We sell beginners' flying toys, and customers keep asking for one that fits a coat pocket. We need a mini toy quadcopter for indoor practice, to go with the 2.4 GHz hand controller and USB charging lead that we already make.

1. Volume is 200,000 a year. Cost ex works is to be under US$6.00, without controller and lead.
2. In flight it may take up 120 mm square over the turning propellers. With propellers on, it must stow in our existing box compartment, 80 mm square and 38 mm high.
3. Ready to fly, it weighs under 30 g. It hovers for 6 minutes on a charge, and full-throttle lift is at least 1.7 times its weight.
4. It holds its height by itself and obeys the controller at 30 m. The pilot must be able to tell nose from tail in dim rooms.
5. It charges without being opened. Our lead gives 5 V and ends in a two-pole Molex PicoBlade 51021 plug, 1.25 mm pitch.
6. It survives a 1.5 m drop onto a hard floor, whichever way up it lands, with nothing coming loose.
7. If a propeller is blocked, all motors stop within a second.
8. It must pass EN 71 and EN 62115. The battery can't be reached without a tool, and one switch on the outside turns everything off.

We are a toy maker with our own toolroom. We run zinc casting, a press shop, plastics presses that fill walls down to about 0.85 mm, blow moulding, pad printing, foam and film cutting, sewing, a board assembly line and hand assembly benches. Regular suppliers bring motors, cells, connectors, wire, springs, fasteners, turned parts, rubber and packaging.

The designer's answer:

## What the weight and the six minutes ask for

I aim at 23 g. The bought parts come to 12.7 g before screws: four motors at 1.9 g, a 4.3 g cell and 0.8 g of small parts. With mouldings about 1 mm thick, I estimate 26.5 g, and I use that figure for loads.

Each rotor then carries 6.6 gf in hover. With a 46 mm disc the ideal power is about 0.26 W a rotor, or 1.0 W in all. At the efficiency of small brushed motors and blades I allow 4.5 W, which is 1.2 A at 3.7 V. A 150 mAh cell lasts 7.5 minutes to empty at that current, so six minutes use 80% of it.

A 1.5 m drop brings 0.0265 × 9.81 × 1.5 = 0.39 J. That sizes the structure; thrust, at 0.13 N a rotor, does not.

## Flying at 106 mm, stowing at 69 mm

A rigid frame is cheapest. But even with every blade turned to 45°, 46 mm propellers fit in 80 mm only if the rotors stand about 46 mm apart, where their discs touch. Propellers that fit at any blade angle are 39 mm, on rotors 41 mm apart. Ideal hover power then rises by 46/39, or 18%, and the craft would have to lose nearly 3 g to win that back. Sizes in between fit only with the blades set with care. So the arms fold.

Open, the rotors stand 60 mm apart, with 14 mm between neighbouring discs and 106 mm over all. Each arm turns 120° about a vertical hinge 16.4 mm from its rotor. All four fold the same way round. If two folded toward each other, their pods would lie 5.1 mm apart between centres, and each is 8.6 mm across. With the blades turned to 25° from the flanks, the stowed craft is about 69 mm square. The nose lens sets the 120°: the folded pod passes it by only about 0.1 mm.

## Direct drive

Brushless motors last longer, but each needs a three-phase driver. Under the US$6.00 aim I choose brushed coreless motors, 6 × 17 mm, each switched by one MOSFET. The propeller is pressed straight onto the 0.8 mm shaft.

At full throttle a propeller needs 0.6 mN·m at 27,000 rpm. The motor stalls at 1.3 mN·m and runs at 50,000 rpm unloaded, so at 27,000 rpm it gives 1.3 × (1 − 27/50) = 0.6 mN·m. I expect about 13 gf from each. For the same thrust, torque grows with diameter; a 55 mm propeller would ask for 0.72 mN·m, and so for 0.95 × 0.72/0.6 = 1.1 A, more than the motor's 1 A.

Four motors draw 4 × 0.95 = 3.8 A. The 30C cell gives 4.5 A. Each motor turns about 1.8 W into heat at full throttle, so its pod has four tall windows and five small ones.

## A hinge that stays open in the air and lets go in a crash

The arm's sleeve is 7.4 mm long. It turns on a 3.4 mm post of the lower shell and on a boss of the upper shell that continues the post. With 0.1 mm of play the rotor tilts by at most 0.1/7.4, or 0.8°. Each newton at the pod loads the sleeve's ends with about 16.4/7.4 = 2.2 N, so the pivot is held at both ends, and the shell screw runs up through it.

A springy rib beside the root drops its nose into one of two notches, open or folded. It stays bent there, so it pushes the arm onto its stop with about 0.7 N × tan 30° × 4.1 mm = 1.7 mN·m. The motor's reaction at full throttle is 0.6 mN·m. Freeing the arm takes an estimated 15 mN·m, or 0.9 N at the pod: easy by hand, and low enough for a knock in the folding direction to fold the arm. Riding on the collar strains the rib by at most 1.5 × 0.95 × 0.6/7.7² = 1.4%, which ABS stands once. How many folds it stands, and how much push is left after months of staying bent, has to be tested.

## Where a fall goes

Five ribs in each half of the pod grip the motor can at 5.95 ± 0.04 mm. A stud under the end cap backs the shaft, so a blow on the hub can't push the cap out of the can. Each foot sits in a blind socket, so a landing can't drive it up into the motor.

The pod closes with a strap on its lower half over a tooth on the upper. The strap's legs are 1 mm thick and free over 4.1 mm. Bending 0.32 mm would strain flat legs by 1.5 × 1 × 0.32/4.1² = 2.9%. But these stand on a curve, about 1.7 mm deep the way they bend, so it can reach 1.5 × 1.7 × 0.32/4.1² = 4.9%. That rules out a snap opened often, and whether ABS takes it even once isn't shown. Before release the legs must get longer or the catch smaller, unless a closer sum and trials clear the curved strap.

## Cell below, board above

The cell is 17 mm wide and the board 22 mm; side by side they need 39 mm, and the waist is 30.4 mm wide inside. So the cell lies in a vented belly on foam pads, with the board level above it.

The board carries a motion sensor, and a barometer under foam for height hold. Its 30 mm aerial is a quarter wave at 2.4 GHz. A white 5 mm LED marks the nose. With that lamp alone, only its absence would tell from behind, and it dims as the cell sags. So a red 3 mm LED beside the switch marks the tail; it runs on about 2 V and stays bright. The charge socket is a PicoBlade header flush with one flank, and charging runs at 150 mA. The slide switch carries only 0.3 A, so it works a main MOSFET that cuts motors and logic together.

## Moulds without slides

The arms need 800,000 of each half a year. A four-cavity tool does that in 200,000 shots, so moulding is plain. The cost aim settles how: every mould opens in one straight line. The shells part at 18.6 mm, level with the arms' own seam, and lamp, switch and charge openings are split there or open onto it. Windows and vents are formed where steel shuts on steel, mostly at 3° of taper.

Shells, arms and switch cap are ABS, for stiffness and for the snaps. Propellers are PP, which bends when it strikes something; their blades are 0.85 mm at the thickest over most of their length, the least that fills; the thinner edges and tips have to be tried in the mould. Feet are TPU. The foam is die cut.

Motors, cell, connectors, LEDs, switch and self-tapping screws are bought.

## Leads through a moving joint

Two 0.5 mm leads rise from the motor in a duct, run along the hollow arm and are pinched by a rib. They pass round the outside of the sleeve, clear of the post, and leave through the root's roof. A slack bow to the board takes up the fold.

## Building it and opening it again

1. Press foot and motor into the lower arm, lay the leads and snap on the upper half.
2. Set the arms on their posts. The posts hold them while the shell is open.
3. Lower the cell, board and lamps together, drive two screws and drop in the switch cap.
4. Solder the motor leads and secure them with silicone.
5. Close the upper shell with four screws from below, then press on the propellers. Pips on blades and body corners match the two hands.

Four screws open the shell, and two more hold the board over the cell. A new motor also means pulling off the propeller, unsoldering two leads and opening a pod snap.

## Check against the brief

- **Volume:** moulding and die cutting suit 200,000 a year, but the press and bench hours have yet to be worked out.
- **Cost:** not costed, so US$6.00 stays open until the parts and labour are added up, guards and fuses included. Brushed motors, slide-free moulds and snapped pods serve it.
- **Flight size:** met, 60 + 46 = 106 mm of the 120 mm allowed.
- **Stowing:** met for the craft itself, about 69 mm square and 33.3 mm high, if the user takes off the guards and turns the blades in. The guards still need a place in the compartment, which has 38 − 33.3 = 4.7 mm left above the craft.
- **Mass:** to be weighed with the guards on. I estimate 26.5 g without them, which leaves 3.5 g under the 30 g limit and is over my own 23 g aim.
- **Six minutes:** to be tested. The 4.5 W rests on an assumed efficiency of 1.0/4.5, or about 22%; at 5 W the six minutes would take some 90% of the cell.
- **Lift:** 52/26.5 = 1.96 on estimate without guards, and 52/30 = 1.73 at the weight limit; to be tested, also on a sagging cell, as both sums take 3.7 V at the motors.
- **Height hold and 30 m:** to be tested.
- **Nose from tail:** met from ahead and behind, by a white lamp at the nose and a red one at the tail, but missed from the side. Seen level and square from the side, both hide behind the body's corners, the open arms and their pods until the craft turns by some 30°. A light that shows sideways must be added on each flank, in two colours that tell left from right, and so which way the nose points; they aren't in the model yet.
- **Charging:** met, with the given plug, but only with the arms open: a folded pod stands in front of the socket.
- **Drop:** to be tested, above all the pod snap, the hinge posts and the guards' clips.
- **Blocked propeller:** to be tested while the controller works, and missed if it fails. The controller sees the voltage sag and the unasked turn, and should cut the motors in half a second. There is no fuse behind it. Each motor needs its own resettable one on the board, to carry 0.95 A and open on the stall current, about 0.95 × 1.3/0.6 = 2.1 A but less with a low cell or a hot winding. Such a fuse is sure to open only at about twice the current it carries, here 1.9 A, and then slowly. So its rating has to be worked out, or another cut-off found; whether it then opens in time, and how much lift its resistance costs, have to be tested. And it stops only its own motor: to stop all four with the controller dead, a cut-off has to act on their common supply.
- **EN 71 and EN 62115:** not yet met, and to be tested once the blades are guarded. The blades have no guards, which saves weight and stowing room, but leaves fingers and eyes open to them. Each pod needs a clip-on guard round its propeller, taken off for stowing, and the toy a warning not to fly without them. Its shape has to be worked out. A closed ring with its clip under the blades goes on neither from above, past the propeller, nor from below, past the arm and body. And four rings about 50 mm across don't lie side by side in 80 mm, so they have to nest in the 4.7 mm above the craft. The four must stay well under 3.5 g, at which six minutes would take nearly the whole cell; lift and flight time have to be tested with them on.
- **Battery access and switch:** met, by the shell's four screws and the switch's main MOSFET, though a folded pod stands in front of the switch too, so it is worked with the arms open.

The other weak spots are the 0.1 mm between folded pod and lens, brush wear, and leads that flex at every fold. The nose lamp has 0.15 mm of play forward, enough to close that gap, so it must sit deeper. Brushes and leads need life tests.

I have yet to put the guards and the motor fuses into the model that follows. Both hold up its release, for safety.

design.py (build123d, millimetres) builds the pieces and their assembly, and ends with product, the parts list, where each made piece names the folder of its shop programs. Its other words: bodies: what moves as one, the first standing still; joins: how the copies of a body hold; joints: a tree, each at 0 in the pose drawn; holds_by: the pair that keeps a setting, or hand, or load; stops: copies that meet at the end of a range; followers: pushed along until they touch; cables: drawn only; order: each copy with the way it comes from, and how far; show: about six seconds of the product at work; in_place: wound, tied or threaded where it sits; limbs: a latch, tab or flap that bends as part of its piece; yearly: how many are made in a year; spec: the ratings, loads, sizes and flows of such a product; drives: what moves each axis; balances: it walks, flies, swims or balances; tolerances: datums, sizes and fits that matter, by piece. Part 1 of 2:

FILE: design.py
"""Palm-sized folding toy quadcopter. The feet stand on z = 0 and the nose points to -y."""

import math
from functools import cache

from build123d import *


# Layout
ROTOR_XY = 30
HINGE_XY = 18.4
ARM_LENGTH = (ROTOR_XY - HINGE_XY) * math.sqrt(2)
FOLD = 120
CORNERS = {"front left": 225, "front right": 315, "rear right": 45, "rear left": 135}  # bearing of each open arm
BLADE_BEARINGS = {"front left": 126, "front right": 61, "rear right": -56, "rear left": -124}  # of the marked blade
CLOCKWISE = ["front right", "rear left"]
ANTICLOCKWISE = ["front left", "rear right"]
WALL = 1
DRAFT = 1
RIB_DRAFT = 0.6
SHUT_OFF = 3  # the taper of faces on which the mould's steel shuts on steel
LEAD_IN = 0.3
SEAM_Z = 18.6
SEAM_BREAK = 0.12
ROOM_PAST = 5  # how far a shell's room is carried past the seam

# Body
LOBE_R = 5.3
WAIST = 32.4
FLANK_R = (HINGE_XY**2 + (HINGE_XY - WAIST / 2) ** 2 - LOBE_R**2) / (2 * (LOBE_R + HINGE_XY - WAIST / 2))  # tangent to two lobes
FLANK_CENTRE = WAIST / 2 + FLANK_R
RIM_Z = 23.3
RIM_ROUND = 0.5
CROWN_Z = 29.8
FLANK_FALL = 5.3  # width over which the top falls to the rim at the flanks
NOSE_FALL = 6.4  # at nose and tail
LOBE_FALL = 6.4  # at the lobes' tips
CROWN_REACH = 31.8  # along the diagonals
PANEL_DROP = 0.6
CREASE_X = 7.6
CREASE_Y = 1
CREASE_BEND = 8
CREASE_SPLAY = 0.6
CREASE_WIDTH = 1.4
FLOOR_Z = 13.5
FLOOR_TOP = 14.5
FLOOR_ROUND = 0.4
SLOT_TOP = 21.85
POCKET_WALL = (3.7, 13)  # from and to, along the folded arm
BELLY_Z = 6.8
BELLY_TOP = (33.4, 33)
BELLY_BOTTOM = (22.6, 29.6)
BELLY_ROOM_TOP = (32, 31.4)
BELLY_ROOM_BOTTOM = (21.6, 28)
BELLY_CORNER = 2
BELLY_ROUND = 1.3
BELLY_BLEND = 2  # into the floor
BELLY_VENT = (1.2, 6)
BELLY_VENT_ROW = (2.5, 7)  # pitch and number
BEZEL_D = 7.2
BEZEL_PROUD = 0.75
LAMP_BORE = 5.2
LOCATOR_X = 10  # ribs that line up the seam
LOCATOR_RISE = 1.2
CORNER_MARK_AT = (1.2, -3.2)  # from each hinge, under the lobe

# Hinges and their screws
THRUST_D = 7.2
POST_D = 3.4
POST_TOP = 20.4  # where the lower shell's post meets the upper shell's boss
SLEEVE_D = 5.3
SLEEVE_TOP = 22.9
SLEEVE_PLAY = 0.1  # in the arm's upper half
SHOULDER_D = 4.8
PILOT_TOP = 24.5
RUNNING_PLAY = 0.2
HINGE_PLAY = 0.1
END_PLAY = 0.1  # between the thrust faces it leaves a rotor's axis one degree of tilt
SCREW_D = 1.4  # TAPPING 1.4
SCREW_HEAD = (2.7, 1.15)
SCREW_PILOT = 1.1
SCREW_CLEAR = 1.6
SCREW_RECESS_D = 3
SCREW_SEAT_Z = 14.7
SHELL_SCREW_L = 9
BOARD_SCREW_L = 5
CAM_R = 4  # the collar on the root, on which the detent rides
CAM_TOP = 22.6
DETENT_AT = 203  # round the hinge, from the open arm
DETENT_FACE = 4.3
DETENT_RIB = (0.95, 4, 2.2)  # thickness, width at the foot and at the top
DETENT_FLARE = (0.4, 1.2)  # width and height of the flare in which the rib's side meets the floor
DETENT_NOSE_R = 0.5
DETENT_NOSE_Z = (21.85, 23.1)
DETENT_LEAD_IN = 0.45
DETENT_TIP = 3.4  # from the hinge to the nose of the unbent rib
DETENT_PRELOAD = 0.3  # how far the rib stays bent with the arm on a stop; the hinge's play takes 0.1 of it
NOTCH_APEX = 3.35  # from the hinge
NOTCH_ANGLE = 120  # between its flanks; so wide that the nose rides out of it dry
NOTCH_ROUND = 0.45

# Arms and pods
ARM_WIDTH = 5.8
ARM_HALF_DEPTH = 3.1
ARM_ROUND = 0.4
ARM_BLEND = 0.8  # from the beam into the pod
ROOT_R = 4.1
PEG_AT = (7.5, -1.1)
PEG_D = 1.3
PEG_LENGTH = 1.6
PEG_BOSS_D = 3.4
PEG_PRESS = 0.04
LEAD_PINCH = 0.85  # between the peg's boss and a rib; it grips both leads
LEAD_GROOVE = (3.2, 1.2)  # outer radius, and depth in each half; the leads lie in it one over the other, round the sleeve
LEAD_SLOT_AT = 122  # in the roof of the root, outside the sleeve
LEAD_SLOT_WIDTH = 1.6
POD_R = 4.3
POD_TOP = 27.6
POD_TOP_R = 3.85
POD_TOP_ROUND = 0.6
POD_BORE_R = 3.38  # at the seam
POD_CONE_Z = 9.2
POD_BOTTOM = 4.3
POD_BOTTOM_R = 2.1
POD_BOTTOM_ROUND = 1.2
SHAFT_HOLE_D = 2.8
POD_WINDOWS = 5
VENT_WIDTH = 2.7
VENT_SILL = 24.4
VENT_R = 2.9
VENT_ROUND = 0.5
WINDOW_WIDTH = 2.7
WINDOW_TOP = 15.2
WINDOW_R = 2.55
WINDOW_ROUND = 1.1
GRIP_RIB = 1.05
MOTOR_END_ROOM = 0.3  # over the can, so that a long one cannot hold the pod open
SEAT_D = 5.95  # between the grip ribs
SEAT_BAND = 0.04  # either way, so that every seat grips the can
CAP_REST = (2, 0.3)  # diameter of the stud under the motor's end cap, and how far it stands off the axis, away from the leads
DUCT_WIDTH = 3.4
DUCT_REACH = 5.45
DUCT_BOTTOM = 7
STRAP_R = (4.55, 5.55)
STRAP_ARC = 78
STRAP_Z = (15.7, 21.6)
STRAP_ROOT_Z = 16.5  # the legs are free above this
STRAP_ROUNDS = (1.2, 0.45)  # outside and inside the legs' roots
STRAP_WINDOW_WIDTH = 3  # at its top
STRAP_WINDOW_TOP = 20.6
TOOTH_WIDTH = 2.8
TOOTH_CATCH = 0.32
TOOTH_PLAY = 0.15  # under the strap
FOOT_D = 2
FOOT_ROUND = 0.75
FOOT_SOCKET = (1.85, 2.7)  # diameter and depth; its blind end takes the landing

# Coreless motor 6 x 17
MOTOR_D = 6
MOTOR_L = 17
MOTOR_Z = 9
MOTOR_CAP = (5.4, 0.7)
MOTOR_NOSE = (2.2, 0.5)
MOTOR_STAKE = (0.7, 0.5)  # four notches in the can's rim hold the end cap
SHAFT_D = 0.8
SHAFT_OUT = 6

# Propellers
PROP_D = 46
HUB_D = 4.4
HUB_BORE = 0.75  # from a ground core pin; blind, so that it stops on the shaft's tip
HUB_BORE_BAND = 0.03  # either way, so that every hub grips the shaft
HUB_DIMPLE = 0.5
HUB_Z = (28.2, 33.3)
HUB_CROWN = 0.35
HUB_ROUND = 0.9
BLADE_Z = 30.8
BLADE_PLAN = [(0.8, 1.6, -1.8), (5, 2.6, -3.3), (9, 3.2, -4), (13, 3.6, -4.3), (17, 3.6, -4.2), (20.5, 2.6, -3.2)]  # radius, leading and trailing edge
BLADE_ROWS = [(0.5, 32, 0.95), (4.5, 24.5, 0.9), (8.5, 19, 0.85), (12.5, 15.5, 0.85), (16.5, 13, 0.85), (20, 11.5, 0.85), (23.5, 10.5, 0.7)]  # radius, pitch angle, greatest thickness; the least wall that fills
BLADE_CHORDS = [(1.8, -2), (2.7, -3.4), (3.3, -4.1), (3.7, -4.45), (3.8, -4.4), (3, -3.6), (1.5, -2)]  # of each row, before the outline trims it
BLADE_FORM = [(0, 0), (0.07, 0.65), (0.18, 0.97), (0.35, 1), (0.55, 1), (0.72, 0.97), (0.87, 0.6), (1, 0)]  # share of the chord from the leading edge, share of the thickness
BLADE_EDGE = 0.25
BLADE_CAMBER = 0.045  # of the chord
HAND_MARK = (0.7, 0.15, 1.2)  # diameter, height and pitch of the pips that tell the hands apart: one for A, two for B
HAND_MARK_AT = 5  # along the blade

# Built-in cell
CELL = (17, 23, 6.5)  # 651723 pouch
CELL_BOARD = 3  # the protection board comes on top of that length
BAY_PLAY = 0.3
BAY_WALL = (16, 14)  # length and top of the flat wall along each side of the cell
BAY_RIB = 1.1
PAD = (14, 6, 2)  # soft PU foam tape
FLOOR_PAD_Y = 6.5
END_PAD_Z = 12.5
TOP_PAD_Y = -2.2

# Board and electrics
BOARD = (22, 24, 0.8)
BOARD_Z = 20.9
BOARD_CORNER = 1
BOARD_POST = (13.1, 6)
BOARD_POST_D = 3.2
BOARD_PILOT_Z = 13
BOARD_EAR = 3.7
BOARD_PEG_D = 1.4
BOARD_SCREWS = [(-BOARD_POST[0], -BOARD_POST[1]), BOARD_POST]
BOARD_PEGS = [(-BOARD_POST[0], BOARD_POST[1]), (BOARD_POST[0], -BOARD_POST[1])]
WIRE_D = 0.5  # 32 AWG
WIRE_HOLE = 0.6
MOTOR_PADS = (12.6, 0.85)  # along the diagonal, and to each side of it
AERIAL_PAD = (9.8, 4.2)
AERIAL_Z = 25
BAROMETER_AT = (-7, -2)
FOAM = (5, 5, 3)
FOAM_TUBE_D = 4.9  # in the upper shell
FOAM_CORNER = 1
LED_D = 5
LED_FLANGE = (5.8, 0.8)
LED_LENGTH = 4.5
LED_LEGS = (2.54, 0.5, 0.8)  # pitch, side, bend radius
LED_Y = -(WAIST / 2 - WALL) + 0.15  # the front of its flange
LED_RIB = (4, 19.4)  # width and foot of the rib behind the flange
LAMP_PAD_Y = -10.7
LAMP_HOLE = 0.8
REAR_LED_D = 3
REAR_LED_FLANGE = (3.8, 1)
REAR_LED_LENGTH = 5.3
REAR_LED_AT = (-6.7, 15.55)  # the front of its flange, between the switch cap and a locator
REAR_LED_BORE = 3.2
REAR_LED_RIB = 3  # width of the rib behind the flange
REAR_PAD_Y = 11
SOCKET = (6.2, 8.5, 3)  # two 1 mm pins, keyed by two bevelled corners
SOCKET_BACK = 1  # behind its tails
PLUG = (5, 7.5, 1.9)
PLUG_DEPTH = 4
POLE_PITCH = 2
POWER_PAD_Y = -7.6
POWER_HOLE = 0.8
POWER_LEAD_D = 0.8  # 26 AWG
POWER_LOOP = (6.6, 6.9, 18)  # x, y and z of the cell's lead, which turns round under the board
CHARGE_SOCKET = (4.25, 5.5, 3.5)  # Molex PicoBlade 53048, two poles
CHARGE_MOUTH = (3.3, 3.3, 2.4)  # for the PicoBlade 51021 plug of the USB lead
CHARGE_BACK = 1.05  # behind its tails
CHARGE_PITCH = 1.25
CHARGE_HOLE = 0.5
CHARGE_X = -11.8  # its tails; the mouth is flush with the left flank
TAIL_PLAY = 0.15  # of a soldered tail in its hole
TAIL_LENGTH = 1.4
RELIEF = (3.6, 2, 1.2)  # a dab of adhesive over each motor's two solder joints
SWITCH_Y = 9.7  # PCM12 slide switch
SWITCH = (6.7, 2.6, 1.4)
SWITCH_BACK = 1
SWITCH_PEGS = (1.5, 0.33, 0.9)
LEVER = (1.3, 1.55, 0.8)
SWITCH_TRAVEL = 1.5
SWITCH_NOTCH = (5.5, 0.6)  # in the board's edge, through which the cap's fork comes down
SWITCH_MARGIN = 0.4  # at each end of the neck's slot
RAIL = (9, 1.5, 6.4)  # length, thickness and height of the straight stretch of the tail's wall
SLIDER = (7, 1.1, 5)  # each of the cap's two plates
SLIDER_NECK = (2, 1.8)  # width and height
SLIDER_GRIP = (1.2, 0.25)  # a ridge for the fingernail
FIT_PLAY = 0.15

ARM_TOP = SEAM_Z + ARM_HALF_DEPTH
ARM_BOTTOM = SEAM_Z - ARM_HALF_DEPTH
POST_TIP_D = POST_D - 2 * math.tan(math.radians(RIB_DRAFT)) * (POST_TOP - ARM_BOTTOM)
TOOTH_REACH = STRAP_R[0] + TOOTH_CATCH
TOOTH_TOP = STRAP_WINDOW_TOP - TOOTH_PLAY
NOTCH_FLANK = math.radians(NOTCH_ANGLE / 2)
NOTCH_ASIDE = ((DETENT_TIP + DETENT_NOSE_R + DETENT_PRELOAD - NOTCH_APEX) * math.sin(NOTCH_FLANK) - DETENT_NOSE_R) / math.cos(NOTCH_FLANK)
MOTOR_TOP = MOTOR_Z + MOTOR_L
SHAFT_TOP = MOTOR_TOP + SHAFT_OUT
FOOT_TOP = POD_BOTTOM + FOOT_SOCKET[1]
BAY_FLOOR = BELLY_Z + WALL
CELL_Z = BAY_FLOOR + PAD[2]
CELL_TOP = CELL_Z + CELL[2]
CELL_END = (CELL[1] + CELL_BOARD) / 2
BOARD_TOP = BOARD_Z + BOARD[2]
FOAM_TOP = BOARD_TOP + FOAM[2]
LAMP_PADS = [(x + side * LED_LEGS[0] / 2, y) for x, y in ((0, LAMP_PAD_Y), (REAR_LED_AT[0], REAR_PAD_Y)) for side in (-1, 1)]
POWER_PADS = [(side * POLE_PITCH / 2, POWER_PAD_Y) for side in (-1, 1)]
CHARGE_PADS = [(CHARGE_X, side * CHARGE_PITCH / 2) for side in (-1, 1)]
RAIL_Y = WAIST / 2 - WALL  # its inner face
SLIDER_Z = SEAM_Z + (SLIDER_NECK[1] + RUNNING_PLAY) / 2
LEAN = math.tan(math.radians(DRAFT))
RIB_LEAN = math.tan(math.radians(RIB_DRAFT))
SHUT_LEAN = math.tan(math.radians(SHUT_OFF))
STANDING = (Align.CENTER, Align.CENTER, Align.MIN)
HANGING = (Align.CENTER, Align.CENTER, Align.MAX)
HINGES = {name: Rot(0, 0, bearing) * Pos(HINGE_XY * math.sqrt(2), 0, 0) for name, bearing in CORNERS.items()}
POD = Pos(ARM_LENGTH, 0, 0)


def level(z):
    return Plane.XY.offset(z)


def turned(profile, rounds=()):
    """A solid of revolution about z from (radius, z) corners; rounds lists (corner's index, radius)."""
    with BuildPart() as solid:
        with BuildSketch(Plane.XZ) as section:
            with BuildLine():
                Polyline(*profile, close=True)
            make_face()
            for index, radius in rounds:
                fillet(section.vertices().sort_by_distance(profile[index])[0], radius)
        revolve(axis=Axis.Z)
    return solid.part


def pin(d, z0, z1, lead=0.0, draft=RIB_DRAFT):
    """A round post of diameter d at z0 that narrows toward z1, where it may end in a lead-in."""
    way, r = math.copysign(1, z1 - z0), d / 2 - abs(z1 - z0) * math.tan(math.radians(draft))
    tip = [(r, z1 - way * lead), (r - lead, z1)] if lead else [(r, z1)]
    return turned([(0, z0), (d / 2, z0), *tip, (0, z1)])


def mouth(d, z, way, lead=LEAD_IN):
    """The lead-in of a hole of diameter d that starts at z and runs up (1) or down (-1)."""
    return turned([(0, z - way * lead), (d / 2 + 2 * lead, z - way * lead), (d / 2 - lead / 2, z + way * 1.5 * lead), (0, z + way * 1.5 * lead)])


def block(x0, x1, y0, y1, z0, z1, draft=RIB_DRAFT):
    """A rib or a pocket that has these sizes at z0 and narrows toward z1."""
    with BuildPart() as solid:
        with BuildSketch(level(z0)):
            with Locations(((x0 + x1) / 2, (y0 + y1) / 2)):
                Rectangle(abs(x1 - x0), abs(y1 - y0))
        with BuildSketch(level(z1)):
            less = 2 * abs(z1 - z0) * math.tan(math.radians(draft))
            with Locations(((x0 + x1) / 2, (y0 + y1) / 2)):
                Rectangle(abs(x1 - x0) - less, abs(y1 - y0) - less)
        loft(ruled=True)
    return solid.part


# ---------------------------------------------------------------- body skin


def body_plan(inset, z):
    """Four round lobes joined by four hollow flanks."""
    toward_flank = Vector(-HINGE_XY, FLANK_CENTRE - HINGE_XY).normalized()
    meet = Vector(HINGE_XY, HINGE_XY) + toward_flank * (LOBE_R - inset)
    tip = HINGE_XY + (LOBE_R - inset) / math.sqrt(2)
    with BuildSketch(level(z)) as plan:
        with BuildLine():
            for quarter in range(4):
                for arc in ([(meet.Y, meet.X), (tip, tip), (meet.X, meet.Y)], [(meet.X, meet.Y), (0, WAIST / 2 - inset), (-meet.X, meet.Y)]):
                    ThreePointArc(*(Vector(p).rotate(Axis.Z, 90 * quarter) for p in arc))
        make_face()
    return plan.sketch


def body_prism(end_z, inset=0.0):
    """The body's wall from the seam to end_z, drafted. The outside has a broken edge at the seam; a room runs on past it."""
    way = math.copysign(1, end_z - SEAM_Z)
    start = [(inset - LEAN * ROOM_PAST, SEAM_Z - way * ROOM_PAST)] if inset else [(SEAM_BREAK, SEAM_Z), (0, SEAM_Z + way * SEAM_BREAK)]
    with BuildPart() as prism:
        loft([body_plan(*row) for row in [*start, (inset + LEAN * abs(end_z - SEAM_Z), end_z)]], ruled=True)
    return prism.part


def crease_x(y):
    return CREASE_X + math.hypot(CREASE_BEND, CREASE_SPLAY * (y - CREASE_Y)) - CREASE_BEND


def pillow(x, y):
    """Nought along the rim, and rising smoothly inward."""
    flanks = [(math.hypot(x - side * FLANK_CENTRE, y) - FLANK_R) / FLANK_FALL for side in (-1, 1)]
    ends = [(math.hypot(x, y - side * FLANK_CENTRE) - FLANK_R) / NOSE_FALL for side in (-1, 1)]
    return math.prod(map(math.tanh, [*flanks, *ends, (CROWN_REACH - math.hypot(x, y)) / LOBE_FALL]))


def top_z(x, y, crease_width):
    """The height of the top: a pillow whose middle panel lies lower, between two curved creases."""
    rise = pillow(x, y) / pillow(0, 0)
    across = min(max(0.5 - (abs(x) - crease_x(y)) / crease_width, 0), 1)
    return RIM_Z + (CROWN_Z - RIM_Z) * rise - PANEL_DROP * (1 + rise) / 2 * across**2 * (3 - 2 * across)


@cache
def above_top(depth):
    """All that lies above the top, or above a surface so far under it. The sections' points crowd along the creases."""
    shares = [0.2, 0.39, 0.56, 0.69, 0.78, 0.84, 0.88, 0.92, 0.96, 1, 1.04, 1.08, 1.12, 1.16, 1.22, 1.3, 1.41, 1.54, 1.7, 1.88, 2.07, 2.26, 2.45]
    width, step, rows = CREASE_WIDTH + 2 * depth, 0.01, []
    for k in range(-17, 18):
        y, row = 1.5 * k, []
        for share in [*(-s for s in shares[::-1]), 0, *shares]:
            x = share * crease_x(y)
            z = top_z(x, y, width)
            down = Vector(top_z(x + step, y, width) - top_z(x - step, y, width), top_z(x, y + step, width) - top_z(x, y - step, width), -2 * step)
            row.append(Vector(x, y, z) + down.normalized() * depth)
        rows.append(row)
    with BuildPart() as above:
        extrude(Face.make_surface_from_array_of_points(rows, tol=0.01, min_deg=3), amount=30, dir=(0, 0, 1))
    return above.part


@cache
def canopy(inset=0.0):
    """The upper body as one solid, or the room inside it."""
    with BuildPart() as body:
        add(body_prism(CROWN_Z + 1, inset))
        add(above_top(inset), mode=Mode.SUBTRACT)
        if not inset:
            fillet(body.faces().sort_by(SortBy.AREA).filter_by(GeomType.BSPLINE)[-1].edges(), RIM_ROUND)
    return body.part


@cache
def hull(inset=0.0):
    """The lower body with its belly as one solid, or the room inside it. The hollow flanks run on down into the belly."""
    share = inset / WALL
    floor = FLOOR_Z + (FLOOR_TOP - FLOOR_Z) * share
    with BuildPart() as underside:
        for z, outside, inside in ((BELLY_Z + inset, BELLY_BOTTOM, BELLY_ROOM_BOTTOM), (floor, BELLY_TOP, BELLY_ROOM_TOP)):
            with BuildSketch(level(z)):
                Rectangle(*(size + (room - size) * share for size, room in zip(outside, inside)))
        loft(ruled=True)
        fillet(underside.edges().group_by(Axis.Z)[1], BELLY_CORNER - inset)
        fillet(underside.edges().group_by(Axis.Z)[0], BELLY_ROUND - inset)
        with Locations((0, 0, floor)):
            Box(3 * WAIST, 3 * WAIST, CROWN_Z, align=STANDING)
        if not inset:
            fillet([edge for edge in underside.edges().filter_by_position(Axis.Z, floor - 0.01, floor + 0.01) if edge.center().length < WAIST], BELLY_BLEND)
    with BuildPart() as body:
        add(body_prism(BELLY_Z - 1, inset))
        add(underside.part, mode=Mode.INTERSECT)
        if not inset:
            walls = [face for face in body.faces() if face.bounding_box().min.Z < floor + 0.1 < face.bounding_box().max.Z]
            fillet([edge for face in walls for edge in face.edges() if edge.bounding_box().max.Z < floor + 0.1], FLOOR_ROUND)
    return body.part


def arm_slot(end_z, reach=14):
    """What one arm sweeps through, from the seam to end_z. Its two ends are the arm's stops, and meet the beam near its top and bottom edges."""
    way, half = math.copysign(1, end_z - SEAM_Z), ARM_WIDTH / 2 + (SHUT_LEAN - LEAN) * (ARM_HALF_DEPTH - ARM_ROUND)
    with BuildPart() as slot:
        for z in (SEAM_Z - way, end_z):
            side = half - SHUT_LEAN * way * (z - SEAM_Z)
            with BuildSketch(level(z)):
                back, far = Vector(-side / math.tan(math.radians(FOLD / 2)), -side), Vector(reach, side).rotate(Axis.Z, FOLD)
                Polygon(back, (reach / 2, -side), (reach / 2, far.Y), far, align=None)
        loft(ruled=True)
    return slot.part


def pocket_wall(end_z):
    """The back of the pocket in which a folded arm lies, with stock on the side that the slot trims."""
    return Rot(0, 0, FOLD) * block(*POCKET_WALL, ARM_WIDTH / 2 - 0.3, ARM_WIDTH / 2 + WALL + 0.18, end_z, SEAM_Z)


def along_nose(y):
    return Plane(origin=(0, y, SEAM_Z), x_dir=(1, 0, 0), z_dir=(0, -1, 0))


def bezel(way):
    """The half of the ring round the lamp that lies above (1) or below (-1) the seam."""
    with BuildPart() as ring:
        with BuildSketch(along_nose(-WAIST / 2 + 0.1)):
            Circle(BEZEL_D / 2)
        extrude(amount=BEZEL_PROUD + 0.1)
        chamfer(ring.edges().group_by(Axis.Y)[0], LEAD_IN)
        split(bisect_by=level(SEAM_Z), keep=Keep.TOP if way > 0 else Keep.BOTTOM)
    return ring.part


def lamp_bore():
    """The openings for the nose lamp and the tail lamp, both split at the seam."""
    with BuildPart() as bore:
        with BuildSketch(along_nose(LED_Y)):
            Circle(LAMP_BORE / 2)
        extrude(amount=LED_LENGTH)
        add(Pos(*REAR_LED_AT, SEAM_Z) * Rot(-90, 0, 0) * pin(REAR_LED_BORE, 0, REAR_LED_LENGTH, draft=0))
    return bore.part


def switch_notch():
    half = (SLIDER_NECK[0] + SWITCH_TRAVEL) / 2 + SWITCH_MARGIN + 3 * SHUT_LEAN
    return block(-half, half, WAIST / 2 - 2, WAIST / 2 + 2, SEAM_Z - 1, SEAM_Z + SLIDER_NECK[1] + RUNNING_PLAY, SHUT_OFF)


def switch_rail(way):
    """Makes the tail's wall flat on both sides, above (1) or below (-1) the seam, for the switch cap to ride on."""
    length, thick, high = RAIL
    with BuildPart() as inner:
        add(block(-length / 2, length / 2, RAIL_Y - 0.12, RAIL_Y + WALL, SEAM_Z + way * high, SEAM_Z))
        add((canopy if way > 0 else hull)(WALL / 2), mode=Mode.INTERSECT)
    with BuildPart() as rail:
        add(block(-length / 2, length / 2, RAIL_Y + 0.75, RAIL_Y + thick, SEAM_Z, SLIDER_Z + way * high / 2, DRAFT))
        add(inner.part)
    return rail.part


def charge_notch(way):
    """The part of the charge socket's opening that lies above (1) or below (-1) the seam."""
    end = BOARD_Z + FIT_PLAY if way > 0 else BOARD_Z - CHARGE_SOCKET[2] - FIT_PLAY
    half = CHARGE_SOCKET[0] / 2 + FIT_PLAY + SHUT_LEAN * (abs(end - SEAM_Z) + 1)
    return block(-WAIST / 2 - 2, -WAIST / 2 + 2, -half, half, SEAM_Z - way, end, SHUT_OFF)


def make_upper_shell():
    flange_back = LED_Y + LED_FLANGE[1] + FIT_PLAY
    rear_x, rear_back = REAR_LED_AT[0], REAR_LED_AT[1] - REAR_LED_FLANGE[1] - FIT_PLAY
    with BuildPart() as walls:
        for hinge in HINGES.values():
            add(hinge * pocket_wall(CROWN_Z))
        add(canopy(WALL / 2), mode=Mode.INTERSECT)
    with BuildPart() as lamp_ribs:
        add(block(-LED_RIB[0] / 2, LED_RIB[0] / 2, flange_back - 0.1, flange_back + BAY_RIB, CROWN_Z, LED_RIB[1]))
        chamfer(lamp_ribs.edges().group_by(Axis.Z)[0].sort_by(Axis.Y)[0], LEAD_IN)
        add(block(rear_x - REAR_LED_RIB / 2, rear_x + REAR_LED_RIB / 2, rear_back - BAY_RIB, rear_back + 0.1, CROWN_Z, LED_RIB[1]))
        chamfer(lamp_ribs.edges().group_by(Axis.Z)[0].sort_by(Axis.Y)[-1], LEAD_IN)
    with BuildPart() as bosses:
        for hinge in HINGES.values():
            add(hinge * pin(SHOULDER_D + 0.15, CROWN_Z, SLEEVE_TOP + END_PLAY))
            add(hinge * pin(POST_TIP_D + 2 * RIB_LEAN * (SLEEVE_TOP - POST_TOP), SLEEVE_TOP + END_PLAY, POST_TOP, LEAD_IN))
        add(lamp_ribs.part)
        add(Pos(*BAROMETER_AT) * pin(FOAM_TUBE_D, CROWN_Z, FOAM_TOP))  # carries the barometer's foam
        add(Pos(*BAROMETER_AT) * pin(FOAM_TUBE_D - 2 * WALL, FOAM_TOP, CROWN_Z), mode=Mode.SUBTRACT)
        add(above_top(WALL / 2), mode=Mode.SUBTRACT)
    with BuildPart() as shell:
        add(canopy())
        add(bezel(1))
        add(canopy(WALL), mode=Mode.SUBTRACT)
        add(walls.part)
        add(switch_rail(1))
        add([hinge * arm_slot(SLOT_TOP) for hinge in HINGES.values()], mode=Mode.SUBTRACT)
        add(lamp_bore(), mode=Mode.SUBTRACT)
        add([switch_notch(), charge_notch(1)], mode=Mode.SUBTRACT)
        add(bosses.part)
        add([hinge * pin(SCREW_PILOT + 0.04, POST_TOP, PILOT_TOP) for hinge in HINGES.values()], mode=Mode.SUBTRACT)
        add([hinge * mouth(SCREW_PILOT, POST_TOP, 1, LEAD_IN / 2) for hinge in HINGES.values()], mode=Mode.SUBTRACT)
    return shell.part


def detent_section(z):
    """The inner face and the half width of the detent's rib at this height. It leans a little toward the hinge, for the steel under the nose."""
    _, foot, top = DETENT_RIB
    down = DETENT_NOSE_Z[1] - z
    return DETENT_FACE + RIB_LEAN * down, (top + (foot - top) * down / (DETENT_NOSE_Z[1] - FLOOR_TOP)) / 2


def detent_rib():
    """A tapered springy rib beside the root. The round nose at its top has a lead-in for the arm, which comes from above."""
    thick, (flare, rise) = DETENT_RIB[0], DETENT_FLARE
    with BuildPart() as nose:
        with BuildSketch(level(DETENT_NOSE_Z[0])):
            with Locations((DETENT_TIP, 0)):
                SlotOverall(2 * (DETENT_FACE - DETENT_TIP) + thick, 2 * DETENT_NOSE_R, align=(Align.MIN, Align.CENTER))
        extrude(amount=DETENT_NOSE_Z[1] - DETENT_NOSE_Z[0])
        chamfer(nose.edges().group_by(Axis.Z)[-1], DETENT_LEAD_IN - 0.1, DETENT_LEAD_IN)
        split(bisect_by=Plane.YZ.offset(DETENT_FACE + thick / 2), keep=Keep.BOTTOM)
    with BuildPart() as rib:
        for z, wider in ((FLOOR_Z - 2, flare), (FLOOR_TOP, flare), (FLOOR_TOP + rise, 0), (DETENT_NOSE_Z[1], 0)):
            face, half = detent_section(z)
            with BuildSketch(level(z)):
                with Locations((face, -half)):
                    Rectangle(thick, 2 * half + wider, align=Align.MIN)
        loft(ruled=True)
        add(nose.part)
    return Rot(0, 0, DETENT_AT) * rib.part


def detent_window():
    """The opening in the floor through which the cavity's steel rises under the nose."""
    with BuildPart() as window:
        for z in (FLOOR_Z - 3, DETENT_NOSE_Z[0]):
            face, half = detent_section(z)
            with BuildSketch(level(z)):
                with Locations((face, 0)):
                    Rectangle(face - DETENT_TIP + 0.05 + SHUT_LEAN * (DETENT_NOSE_Z[0] - z), 2 * half, align=(Align.MAX, Align.CENTER))
        loft(ruled=True)
    return Rot(0, 0, DETENT_AT) * window.part


def screw_recess():
    """Takes a shell screw's head, and lets its shank up through the post."""
    with BuildPart() as recess:
        add(pin(SCREW_RECESS_D, FLOOR_Z - 1, SCREW_SEAT_Z))
        add(pin(SCREW_CLEAR, SCREW_SEAT_Z, POST_TOP))
    return recess.part


def belly_vents():
    pitch, count = BELLY_VENT_ROW
    with BuildPart() as vents:
        with BuildSketch(level(BELLY_Z)):
            with GridLocations(pitch, 0, count, 1):
                SlotOverall(BELLY_VENT[1], BELLY_VENT[0], rotation=90)
        extrude(amount=WALL)
    return vents.part


def hand_marks(count, z0, z1):
    """A row of pips along x: one for a clockwise rotor, two for an anticlockwise one."""
    d, _, pitch = HAND_MARK
    return [Pos((k - (count - 1) / 2) * pitch, 0) * pin(d, z0, z1, draft=SHUT_OFF) for k in range(count)]


def make_lower_shell():
    bay_x, (bay_length, bay_top) = CELL[0] / 2 + BAY_PLAY, BAY_WALL
    with BuildPart() as bay_wall:
        add(block(bay_x - 0.05, bay_x + BAY_RIB - 0.05, -bay_length / 2, bay_length / 2, BELLY_Z, bay_top))
        chamfer(bay_wall.edges().group_by(Axis.Z)[-1].sort_by(Axis.X)[0], LEAD_IN)
        for y in (-BOARD_POST[1], BOARD_POST[1]):
            add(block(bay_x + WALL / 2, BOARD_POST[0], y - BAY_RIB / 2, y + BAY_RIB / 2, BELLY_Z, bay_top - 1))
    with BuildPart() as ribs:
        for hinge in HINGES.values():
            add(hinge * pocket_wall(FLOOR_Z - 1))
            add(hinge * detent_rib())
        add([Rot(0, 0, turn) * bay_wall.part for turn in (0, 180)])
        add([Pos(*place) * pin(BOARD_POST_D, BAY_FLOOR, BOARD_Z) for place in BOARD_SCREWS])
        add([Pos(*place) * pin(BOARD_PEG_D + 1, BAY_FLOOR, BOARD_Z) for place in BOARD_PEGS])
        add(hull(WALL / 2), mode=Mode.INTERSECT)
    with BuildPart() as post:
        add(pin(THRUST_D, FLOOR_TOP, ARM_BOTTOM))
        add(pin(POST_D, ARM_BOTTOM, POST_TOP, LEAD_IN / 2))
    with BuildPart() as shell:
        add(hull())
        add(bezel(-1))
        add(hull(WALL), mode=Mode.SUBTRACT)
        add(belly_vents(), mode=Mode.SUBTRACT)
        add(ribs.part)
        add(switch_rail(-1))
        add([hinge * arm_slot(FLOOR_TOP) for hinge in HINGES.values()], mode=Mode.SUBTRACT)
        add(lamp_bore(), mode=Mode.SUBTRACT)
        add(charge_notch(-1), mode=Mode.SUBTRACT)
        add([Rot(0, 0, 90 * quarter) * locator() for quarter in range(4)])
        add([hinge * post.part for hinge in HINGES.values()])
        add([hinge * detent_window() for hinge in HINGES.values()], mode=Mode.SUBTRACT)
        add([hinge * screw_recess() for hinge in HINGES.values()], mode=Mode.SUBTRACT)
        for name, hinge in HINGES.items():  # each corner is marked like its propeller
            add([hinge * Pos(*CORNER_MARK_AT) * pip for pip in hand_marks(1 if name in CLOCKWISE else 2, FLOOR_Z + 0.2, FLOOR_Z - HAND_MARK[1])])
        add([Pos(*place) * pin(SCREW_PILOT + 0.04, BOARD_Z, BOARD_PILOT_Z) for place in BOARD_SCREWS], mode=Mode.SUBTRACT)
        add([Pos(*place) * mouth(SCREW_PILOT, BOARD_Z, -1, LEAD_IN / 2) for place in BOARD_SCREWS], mode=Mode.SUBTRACT)
        add([Pos(*place) * pin(BOARD_PEG_D, BOARD_Z, BOARD_TOP + 0.6, LEAD_IN) for place in BOARD_PEGS])
    return shell.part


def locator():
    """A rib on the closed half of a flank. It rises past the seam, just inside the upper shell's wall."""
    inside, top = FLANK_R + WALL, SEAM_Z + LOCATOR_RISE
    with BuildPart() as rib:
        add(block(-BAY_RIB / 2, BAY_RIB / 2, inside - WALL / 2, inside + 1.25, FLOOR_Z + 0.3, SEAM_Z))
        add(block(-WALL / 2, WALL / 2, inside + FIT_PLAY, inside + 1.2, SEAM_Z, top))
        chamfer(rib.edges().group_by(Axis.Z)[-1].sort_by(Axis.Y)[0], LEAD_IN)
    return Pos(0, -FLANK_CENTRE) * Rot(0, 0, -math.degrees(math.asin(LOCATOR_X / inside))) * rib.part


def make_switch_cap():
    """Two plates on a neck ride astride the tail's wall, which guides them over their whole length; a fork takes the switch's lever."""
    (length, thick, high), gap = SLIDER, (LEVER[0] + RUNNING_PLAY) / 2
    inner, outer = RAIL_Y - RUNNING_PLAY / 2 - 0.05, RAIL_Y + RAIL[1] + RUNNING_PLAY / 2 - 0.05
    with BuildPart() as cap:
        for way in (-1, 1):
            end = SLIDER_Z + way * high / 2
            add([block(-length / 2, length / 2, y, y + side * thick, SLIDER_Z, end) for y, side in ((inner, -1), (outer, 1))])
            chamfer([e for e in cap.edges().filter_by(Axis.X) if abs(e.center().Z - end) < 0.01 and inner - 0.1 < e.center().Y < outer + 0.1], LEAD_IN)
            add(block(-SLIDER_NECK[0] / 2, SLIDER_NECK[0] / 2, inner - thick / 2, outer + thick / 2, SLIDER_Z, SLIDER_Z + way * SLIDER_NECK[1] / 2))
            add(block(-SLIDER_GRIP[0] / 2, SLIDER_GRIP[0] / 2, outer + thick / 2, outer + thick + SLIDER_GRIP[1], SLIDER_Z, end))
            add([block(side * gap, side * (gap + thick), BOARD[1] / 2 - SWITCH_NOTCH[1] + FIT_PLAY, inner - thick / 2, SLIDER_Z, SLIDER_Z + way * (BOARD_Z - SLIDER_Z)) for side in (-1, 1)])
    return cap.part


# ---------------------------------------------------------------- arms: the hinge at the origin, the pod along +x


def beam(way):
    """Root and beam above (1) or below (-1) the seam."""
    end = SEAM_Z + way * ARM_HALF_DEPTH
    with BuildPart() as solid:
        add(pin(2 * ROOT_R, SEAM_Z, end, draft=DRAFT))
        add(block(0, ARM_LENGTH, -ARM_WIDTH / 2, ARM_WIDTH / 2, SEAM_Z, end, DRAFT))
        fillet([e for e in solid.edges().group_by(Axis.Z)[-(way > 0)] if e.center().X < ARM_LENGTH - 1], ARM_ROUND)
    return solid.part


def channel(way, wall=WALL):
    """The room in one half of the beam."""
    half = ARM_WIDTH / 2 - wall + LEAN
    return block(0, ARM_LENGTH, -half, half, SEAM_Z - way, SEAM_Z + way * (ARM_HALF_DEPTH - wall), DRAFT)


def lead_groove(way):
    """Open toward the seam, in the root's upper (1) or lower (-1) half. It takes the leads from the beam round the sleeve to the slot."""
    r, depth = LEAD_GROOVE
    with BuildPart() as groove:
        with BuildSketch(Plane.XZ):
            Polygon((SLEEVE_D / 2 - 0.1, SEAM_Z), (SLEEVE_D / 2 - 0.1, SEAM_Z + way * depth), (r - LEAN * depth, SEAM_Z + way * depth), (r, SEAM_Z), align=None)
        revolve(axis=Axis.Z, revolution_arc=LEAD_SLOT_AT + 10)
    return groove.part


def lead_slot():
    """Open toward the sleeve's wide hole, through which the leads are dropped before the upper half goes on."""
    return Rot(0, 0, LEAD_SLOT_AT) * block(0, LEAD_GROOVE[0] + 0.05, -LEAD_SLOT_WIDTH / 2, LEAD_SLOT_WIDTH / 2, SEAM_Z, CAM_TOP)


def hinge_bore():
    """Follows the draft of the post from below and that of the upper shell's boss from above, so that the play is the same all along."""
    waist = (POST_TIP_D + HINGE_PLAY) / 2
    return turned([(0, ARM_BOTTOM), ((POST_D + HINGE_PLAY) / 2, ARM_BOTTOM), (waist, POST_TOP), (waist + RIB_LEAN * (SLEEVE_TOP - POST_TOP), SLEEVE_TOP), (0, SLEEVE_TOP)])


def pod_cap():
    """The upper pod, which narrows above the vents' sill."""
    return POD * turned([(0, SEAM_Z), (POD_R, SEAM_Z), (POD_R - RIB_LEAN * (VENT_SILL - SEAM_Z), VENT_SILL - 0.3), (POD_TOP_R, POD_TOP), (0, POD_TOP)], [(3, POD_TOP_ROUND)])


def cap_room(grow=0.0):
    """The room in the upper pod. Behind the vents it tapers, and there the cavity's steel shuts on the core."""
    r, sill, lid = POD_BORE_R + grow, VENT_SILL - 0.3, POD_TOP - WALL + grow
    narrow = r - RIB_LEAN * (sill - SEAM_Z)
    return POD * turned([(0, SEAM_Z - 1), (r + RIB_LEAN, SEAM_Z - 1), (narrow, sill), (narrow - 2 * SHUT_LEAN * (lid - sill), lid), (0, lid)])


def pod_cage():
    """The lower pod with its cone."""
    profile = [(0, SEAM_Z), (POD_R, SEAM_Z), (POD_R - RIB_LEAN * (SEAM_Z - POD_CONE_Z), POD_CONE_Z), (POD_BOTTOM_R, POD_BOTTOM), (0, POD_BOTTOM)]
    return POD * turned(profile, [(2, POD_BOTTOM_ROUND), (3, POD_BOTTOM_ROUND)])


def cage_room(grow=0.0):
    """The room in the lower pod. Behind the windows it tapers, and there the cavity's steel shuts on the core."""
    r, arch, knee, floor = POD_BORE_R + grow, WINDOW_TOP + 0.2, POD_CONE_Z + 0.2, FOOT_TOP + WALL - grow
    narrow = r - RIB_LEAN * (SEAM_Z - arch)
    return POD * turned([(0, SEAM_Z + 1), (r + RIB_LEAN, SEAM_Z + 1), (narrow, arch), (narrow - SHUT_LEAN * (arch - knee), knee), (WINDOW_R + 0.1 + grow, floor), (0, floor)])


def duct(inset=0.0):
    """Takes the motor's leads from under its end cap up to the beam."""
    half = DUCT_WIDTH / 2 - inset + 0.1
    with BuildPart() as solid:
        add(block(ARM_LENGTH - DUCT_REACH + inset - 0.1, ARM_LENGTH - 1, -half, half, SEAM_Z + 1 if inset else SEAM_Z - 1, DUCT_BOTTOM + inset))
        if not inset:
            fillet([e for e in solid.edges() if e.center().Z < SEAM_Z - 1.5 and e.center().X < ARM_LENGTH - 2], ARM_ROUND)
    return solid.part


def round_pod(shape, first=0.0):
    return [POD * Rot(0, 0, first + 360 * k / POD_WINDOWS) * shape for k in range(POD_WINDOWS)]


def pod_vents():
    """Five small windows under the lid, open to the top so that the cavity forms them."""
    with BuildPart() as vent:
        add(block(0, POD_R + 1, -VENT_WIDTH / 2 - 0.05, VENT_WIDTH / 2 + 0.05, POD_TOP + 1, VENT_SILL))
        fillet(vent.edges().group_by(Axis.Z)[0].filter_by(Axis.X), VENT_ROUND)
        add(pin(2 * VENT_R, VENT_SILL - 1, POD_TOP + 2), mode=Mode.SUBTRACT)
    return round_pod(vent.part, 180)


def cage_windows():
    """Four tall windows, open down through the cone; the duct stands where a fifth would be."""
    with BuildPart() as window:
        with BuildSketch(Plane.YZ) as arch:
            half, flare = WINDOW_WIDTH / 2, RIB_LEAN * (WINDOW_TOP - POD_BOTTOM)
            Polygon((-half - flare, POD_BOTTOM), (half + flare, POD_BOTTOM), (half, WINDOW_TOP), (-half, WINDOW_TOP), align=None)
            fillet(arch.vertices().group_by(Axis.Y)[-1], WINDOW_ROUND)
        extrude(amount=POD_R + 1, dir=(1, 0, 0))
        add(Pos(WINDOW_R + 2, 0, 0) * pin(4, POD_BOTTOM - 1, WINDOW_TOP + 1), mode=Mode.INTERSECT)
    return round_pod(window.part, 180)[1:]


def grip_ribs(way):
    """Five ribs without draft that press on the can, each with a lead-in at the seam and a step. The can is pressed down onto the lower steps."""
    grip, out, step = SEAT_D / 2, POD_BORE_R + 0.1, MOTOR_TOP + MOTOR_END_ROOM
    if way > 0:
        steps = [(grip, step), (SHAFT_HOLE_D / 2 + 0.55, step), (SHAFT_HOLE_D / 2 + 0.5, POD_TOP - 0.6), (out, POD_TOP - 0.6)]
    else:
        steps = [(grip, MOTOR_Z + MOTOR_CAP[1]), (MOTOR_CAP[0] / 2 + 0.05, MOTOR_Z + MOTOR_CAP[1]), (MOTOR_CAP[0] / 2, POD_CONE_Z - 1.2), (out, POD_CONE_Z)]
    with BuildPart() as rib:
        with BuildSketch(Plane.XZ):
            with BuildLine():
                Polyline((out, SEAM_Z), (grip + LEAD_IN, SEAM_Z), (grip, SEAM_Z + way), *steps, close=True)
            make_face()
        revolve(axis=Axis.Z)
        add(block(1, POD_R, -GRIP_RIB / 2, GRIP_RIB / 2, POD_TOP if way > 0 else POD_BOTTOM + 2, SEAM_Z), mode=Mode.INTERSECT)
    return round_pod(rib.part)


def detent_notch(angle, aside, z0, z1):
    """A shallow groove down the root. Set aside from the nose, it keeps the nose on one flank, which pushes the arm against its stop."""
    reach = 2
    with BuildPart() as groove:
        for z in (z0, z1):
            apex = NOTCH_APEX + 1.6 * RIB_LEAN * (ARM_HALF_DEPTH + 1 - abs(z - SEAM_Z))
            with BuildSketch(level(z)) as section:
                Polygon((apex, aside), *((apex + reach, aside + side * reach * math.tan(NOTCH_FLANK)) for side in (-1, 1)), align=None)
                fillet(section.vertices().sort_by(Axis.X)[0], NOTCH_ROUND)
        loft(ruled=True)
    return Rot(0, 0, angle) * groove.part


def strap_window():
    """The window in the strap, open downward so that the cavity forms it."""
    start = STRAP_Z[0] - 1
    half = STRAP_WINDOW_WIDTH / 2 + SHUT_LEAN * (STRAP_WINDOW_TOP - start)
    return block(POD_R - 1.5, POD_R + 2, -half, half, start, STRAP_WINDOW_TOP, SHUT_OFF)


def strap_relief():
    """Lowers the pod's rim behind the strap's two legs."""
    return [POD * Rot(0, 0, side * (STRAP_ARC / 2 - 9)) * block(POD_BORE_R - 0.4, STRAP_R[0] + 0.25, -1, 1, SEAM_Z + 1, STRAP_ROOT_Z, SHUT_OFF) for side in (-1, 1)]


def tooth_span():
    """Trims the tooth to its width; the core's steel rises under the ramp between the same two faces."""
    return block(POD_R - WALL, POD_R + 2, -TOOTH_WIDTH / 2, TOOTH_WIDTH / 2, SEAM_Z, ARM_TOP, SHUT_OFF)


def arm_half(way, pod, room):
    """Beam and pod as one hollow shell, with the edge broken along the seam."""
    with BuildPart() as hollow:
        add(channel(way))
        add(POD * pin(2 * POD_R + 0.1, SEAM_Z + way * ARM_HALF_DEPTH, SEAM_Z - way), mode=Mode.SUBTRACT)
        split(bisect_by=level(SEAM_Z), keep=Keep.TOP if way > 0 else Keep.BOTTOM)
    with BuildPart() as half:
        add(beam(way))
        add(pod)
        fillet([e for e in half.edges().filter_by(GeomType.CIRCLE) if abs(e.center().Z - SEAM_Z - way * ARM_HALF_DEPTH) < 0.01 and e.center().X > ARM_LENGTH / 2], ARM_BLEND)
        chamfer(half.edges().filter_by_position(Axis.Z, SEAM_Z - 0.01, SEAM_Z + 0.01), SEAM_BREAK)
        if way < 0:
            add(duct())
        add(hollow.part, mode=Mode.SUBTRACT)
        add(room, mode=Mode.SUBTRACT)
    return half.part


def make_arm_upper():
    with BuildPart() as tooth:
        with BuildSketch(Plane.XZ):
            with BuildLine():
                Polyline((POD_R - 0.3, SEAM_Z), (POD_R - 0.15, SEAM_Z), (TOOTH_REACH, TOOTH_TOP - 0.4), (TOOTH_REACH, TOOTH_TOP), (POD_R - 0.3, TOOTH_TOP), close=True)
            make_face()
        revolve(axis=Axis.Z)
        add(tooth_span(), mode=Mode.INTERSECT)
    with BuildPart() as arm:
        add(arm_half(1, pod_cap(), cap_room()))
        add(pod_vents(), mode=Mode.SUBTRACT)
        add(grip_ribs(1))
        add(POD * pin(SHAFT_HOLE_D, MOTOR_TOP, POD_TOP + 1, draft=0), mode=Mode.SUBTRACT)
        add(POD * tooth.part)
        add(Pos(*PEG_AT) * pin(PEG_D + 0.8, ARM_TOP - WALL, SEAM_Z))
        add(Pos(*PEG_AT) * pin(PEG_D, SEAM_Z, SEAM_Z - PEG_LENGTH, LEAD_IN, 0))
        add(pin(2 * CAM_R, ARM_TOP - WALL / 2, CAM_TOP))
        add(pin(SLEEVE_D + SLEEVE_PLAY, SEAM_Z, CAM_TOP), mode=Mode.SUBTRACT)
        add([lead_groove(1), lead_slot()], mode=Mode.SUBTRACT)
        add(detent_notch(DETENT_AT, NOTCH_ASIDE, CAM_TOP + 0.1, SEAM_Z), mode=Mode.SUBTRACT)
        add(detent_notch(DETENT_AT - FOLD, -NOTCH_ASIDE, CAM_TOP + 0.1, ARM_TOP), mode=Mode.SUBTRACT)
    return arm.part


def make_arm_lower():
    inner, outer = STRAP_R
    with BuildPart() as strap:
        with BuildSketch(Plane.XZ.rotated((0, 0, -STRAP_ARC / 2))) as section:
            with BuildLine():
                heel, crook = (outer, STRAP_Z[0]), (inner - 0.03, STRAP_ROOT_Z)
                Polyline((POD_R - WALL / 2, STRAP_Z[0]), heel, (outer, STRAP_Z[1]), (inner + LEAD_IN, STRAP_Z[1]), (inner + 0.02, STRAP_Z[1] - 0.5), crook, (POD_R - WALL / 2, STRAP_ROOT_Z), close=True)
            make_face()
            for corner, radius in zip((heel, crook), STRAP_ROUNDS):
                fillet(section.vertices().sort_by_distance(corner)[0], radius)
        revolve(axis=Axis.Z, revolution_arc=STRAP_ARC)
        with BuildSketch(Plane.YZ) as shoulders:
            half = inner * math.sin(math.radians(STRAP_ARC / 2)) + 0.3
            Polygon((-half - 0.1, STRAP_Z[0] - 1), (half + 0.1, STRAP_Z[0] - 1), (half, STRAP_Z[1] + 0.05), (-half, STRAP_Z[1] + 0.05), align=None)
            fillet(shoulders.vertices().group_by(Axis.Y)[-1], 1)
        extrude(amount=2 * POD_R, dir=(1, 0, 0), mode=Mode.INTERSECT)
        add(strap_window(), mode=Mode.SUBTRACT)
    with BuildPart() as pinch:
        add(block(PEG_AT[0] - WALL / 2 - 0.05, PEG_AT[0] + WALL / 2 + 0.05, PEG_AT[1] + PEG_BOSS_D / 2 + LEAD_PINCH, ARM_WIDTH / 2 - WALL / 2, ARM_BOTTOM + WALL / 2, SEAM_Z))
        chamfer(pinch.edges().group_by(Axis.Z)[-1].sort_by(Axis.Y)[0], LEAD_IN)
        add(Pos(*PEG_AT) * pin(PEG_BOSS_D, ARM_BOTTOM + WALL, SEAM_Z, LEAD_IN / 2))
    with BuildPart() as arm:
        add(arm_half(-1, pod_cage(), cage_room()))
        add(duct(WALL), mode=Mode.SUBTRACT)
        add(grip_ribs(-1))
        add(POD * Pos(CAP_REST[1], 0) * pin(CAP_REST[0], FOOT_TOP + WALL, MOTOR_Z))  # backs the end cap when a propeller is pushed on or struck
        add(cage_windows(), mode=Mode.SUBTRACT)
        add(strap_relief(), mode=Mode.SUBTRACT)
        add(POD * strap.part)
        add(POD * pin(FOOT_SOCKET[0], POD_BOTTOM, FOOT_TOP, draft=0), mode=Mode.SUBTRACT)
        add(POD * mouth(FOOT_SOCKET[0], POD_BOTTOM, 1, LEAD_IN / 2), mode=Mode.SUBTRACT)
        add(pinch.part)
        add(Pos(*PEG_AT) * pin(PEG_D - PEG_PRESS, SEAM_Z, ARM_BOTTOM + WALL, draft=0), mode=Mode.SUBTRACT)
        add(lead_groove(-1), mode=Mode.SUBTRACT)
        add(pin(SLEEVE_D + 2 * RIB_LEAN * (ARM_HALF_DEPTH - WALL), ARM_BOTTOM + WALL, SLEEVE_TOP, LEAD_IN / 2))  # the bearing, which also keeps the leads off the post
        add(hinge_bore(), mode=Mode.SUBTRACT)
        add([mouth(POST_D + HINGE_PLAY, ARM_BOTTOM, 1), mouth(POST_D, SLEEVE_TOP, -1, LEAD_IN / 2)], mode=Mode.SUBTRACT)
        add(detent_notch(DETENT_AT, NOTCH_ASIDE, ARM_BOTTOM - 0.1, SEAM_Z), mode=Mode.SUBTRACT)
    return arm.part

def make_foot():
    """A soft peg, pressed into the pod's socket from below until it meets the blind end."""
    with BuildPart() as foot:
        with BuildSketch(Plane.XZ) as section:
            with BuildLine():
                Polyline((0, 0), (FOOT_D / 2 - RIB_LEAN * FOOT_TOP, 0), (FOOT_D / 2, FOOT_TOP - LEAD_IN), (FOOT_D / 2 - LEAD_IN / 2, FOOT_TOP), (0, FOOT_TOP), close=True)
            make_face()
            fillet(section.vertices().group_by(Axis.Y)[0].sort_by(Axis.X)[-1], FOOT_ROUND)
        revolve(axis=Axis.Z)
    return foot.part


# ---------------------------------------------------------------- propellers


def camber_line(row):
    """Points (y, z) on the middle line of a blade's section, from the leading to the trailing edge."""
    (lead, trail), slope = BLADE_CHORDS[row], math.tan(math.radians(BLADE_ROWS[row][1]))
    places = [(lead + (trail - lead) * share, share) for share, _ in BLADE_FORM]
    return [(y, BLADE_Z + y * slope + BLADE_CAMBER * (lead - trail) * (4 * share * (1 - share) - 0.5)) for y, share in places]


@cache
def propeller():
    """Turns anticlockwise, seen from above. The blades are cambered aerofoils that thin toward both edges and the tip."""
    with BuildPart() as blade:
        for row, (radius, _, thick) in enumerate(BLADE_ROWS):
            depths = [BLADE_EDGE + (thick - BLADE_EDGE) * share for _, share in BLADE_FORM]
            with BuildSketch(Plane.YZ.offset(radius)):
                with BuildLine():
                    back, face = ([(y, z + side * depth / 2) for (y, z), depth in zip(camber_line(row), depths)] for side in (1, -1))
                    Spline(*back)
                    Line(back[-1], face[-1])
                    Spline(*face[::-1])
                    Line(face[0], back[0])
                make_face()
        loft()
        with BuildSketch(level(HUB_Z[0] - 3)):
            with BuildLine():
                edge = Spline(*[(r, lead) for r, lead, _ in BLADE_PLAN], (PROP_D / 2, -0.3), *[(r, trail) for r, _, trail in BLADE_PLAN[::-1]])
                Line(edge @ 1, edge @ 0)
            make_face()
        extrude(amount=12, dir=(0, 0, 1), mode=Mode.INTERSECT)
    with BuildPart() as prop:
        with BuildSketch(Plane.XZ) as section:
            with BuildLine():
                rim = (HUB_D / 2 - 0.03, HUB_Z[1] - HUB_CROWN)
                bore = HUB_BORE / 2
                Polyline((bore, HUB_Z[1]), (bore, HUB_Z[1] - HUB_DIMPLE), (0, HUB_Z[1] - HUB_DIMPLE), (0, SHAFT_TOP), (bore, SHAFT_TOP), (bore, HUB_Z[0] + LEAD_IN), (bore + LEAD_IN, HUB_Z[0]), (HUB_D / 2 - 0.03, HUB_Z[0]), (HUB_D / 2, BLADE_Z), rim)
                TangentArc((bore, HUB_Z[1]), rim, tangent=(1, 0))
            make_face()
            fillet(section.vertices().sort_by_distance(rim)[0], HUB_ROUND)
        revolve(axis=Axis.Z)
        add([Rot(0, 0, turn) * blade.part for turn in (0, 180)])
    return prop.part


def blade_marks(count):
    """Pips on the back of one blade, near its root."""
    back = BLADE_Z + BLADE_ROWS[1][2] / 2 + BLADE_CAMBER * (BLADE_CHORDS[1][0] - BLADE_CHORDS[1][1]) / 2
    return [Pos(HAND_MARK_AT, 0) * pip for pip in hand_marks(count, BLADE_Z + 0.1, back + HAND_MARK[1])]


def make_propeller_b():
    with BuildPart() as prop:
        add(propeller())
        add(blade_marks(2))
    return prop.part


def make_propeller_a():
    with BuildPart() as prop:
        add(propeller())
        mirror(about=Plane.XZ, mode=Mode.REPLACE)
        add(blade_marks(1))
    return prop.part


# ---------------------------------------------------------------- board and foam


def motor_pads(corner):
    along, aside = MOTOR_PADS
    return [Vector(along, side * aside).rotate(Axis.Z, CORNERS[corner]) for side in (1, -1)]


def board_plan():
    with BuildSketch() as plan:
        Rectangle(*BOARD[:2])
        with Locations((0, -BOARD_POST[1]), (0, BOARD_POST[1])):
            SlotOverall(2 * BOARD_POST[0] + BOARD_EAR, BOARD_EAR)
        Rectangle(BOARD_POST[0] + BOARD_EAR / 2, 2 * BOARD_POST[1], align=(Align.MAX, Align.CENTER))  # the left ears are joined, and carry the charge socket
        fillet([v for v in plan.vertices() if abs(abs(v.X) - BOARD[0] / 2) < 0.01], BOARD_CORNER)
        with Locations((0, BOARD[1] / 2)):
            RectangleRounded(SWITCH_NOTCH[0], 2 * SWITCH_NOTCH[1], BOARD_CORNER / 2, mode=Mode.SUBTRACT)
    return plan.sketch


def make_control_board():
    with BuildPart() as board:
        with BuildSketch():
            add(board_plan())
            with Locations(*BOARD_SCREWS, *BOARD_PEGS):
                Circle(SCREW_CLEAR / 2, mode=Mode.SUBTRACT)
            with Locations(*(pad for corner in CORNERS for pad in motor_pads(corner)), AERIAL_PAD):
                Circle(WIRE_HOLE / 2, mode=Mode.SUBTRACT)
            for pads, hole in ((LAMP_PADS, LAMP_HOLE), (POWER_PADS, POWER_HOLE), (CHARGE_PADS, CHARGE_HOLE)):
                with Locations(*pads):
                    Circle(hole / 2, mode=Mode.SUBTRACT)
            with Locations(*((side * SWITCH_PEGS[0], SWITCH_Y + SWITCH_PEGS[1]) for side in (-1, 1))):
                Circle(SWITCH_PEGS[2] / 2, mode=Mode.SUBTRACT)
        extrude(amount=BOARD[2])
    return board.part


def foam_pad(size):
    with BuildPart() as pad:
        with BuildSketch():
            RectangleRounded(*size[:2], FOAM_CORNER)
        extrude(amount=size[2])
    return pad.part


def make_barometer_foam():
    """Open-cell foam, stuck by its top face to the upper shell's tube. The barometer squeezes its bare underside by a third, and air passes in at its sides."""
    return foam_pad(FOAM)


def make_cell_pad():
    return foam_pad(PAD)
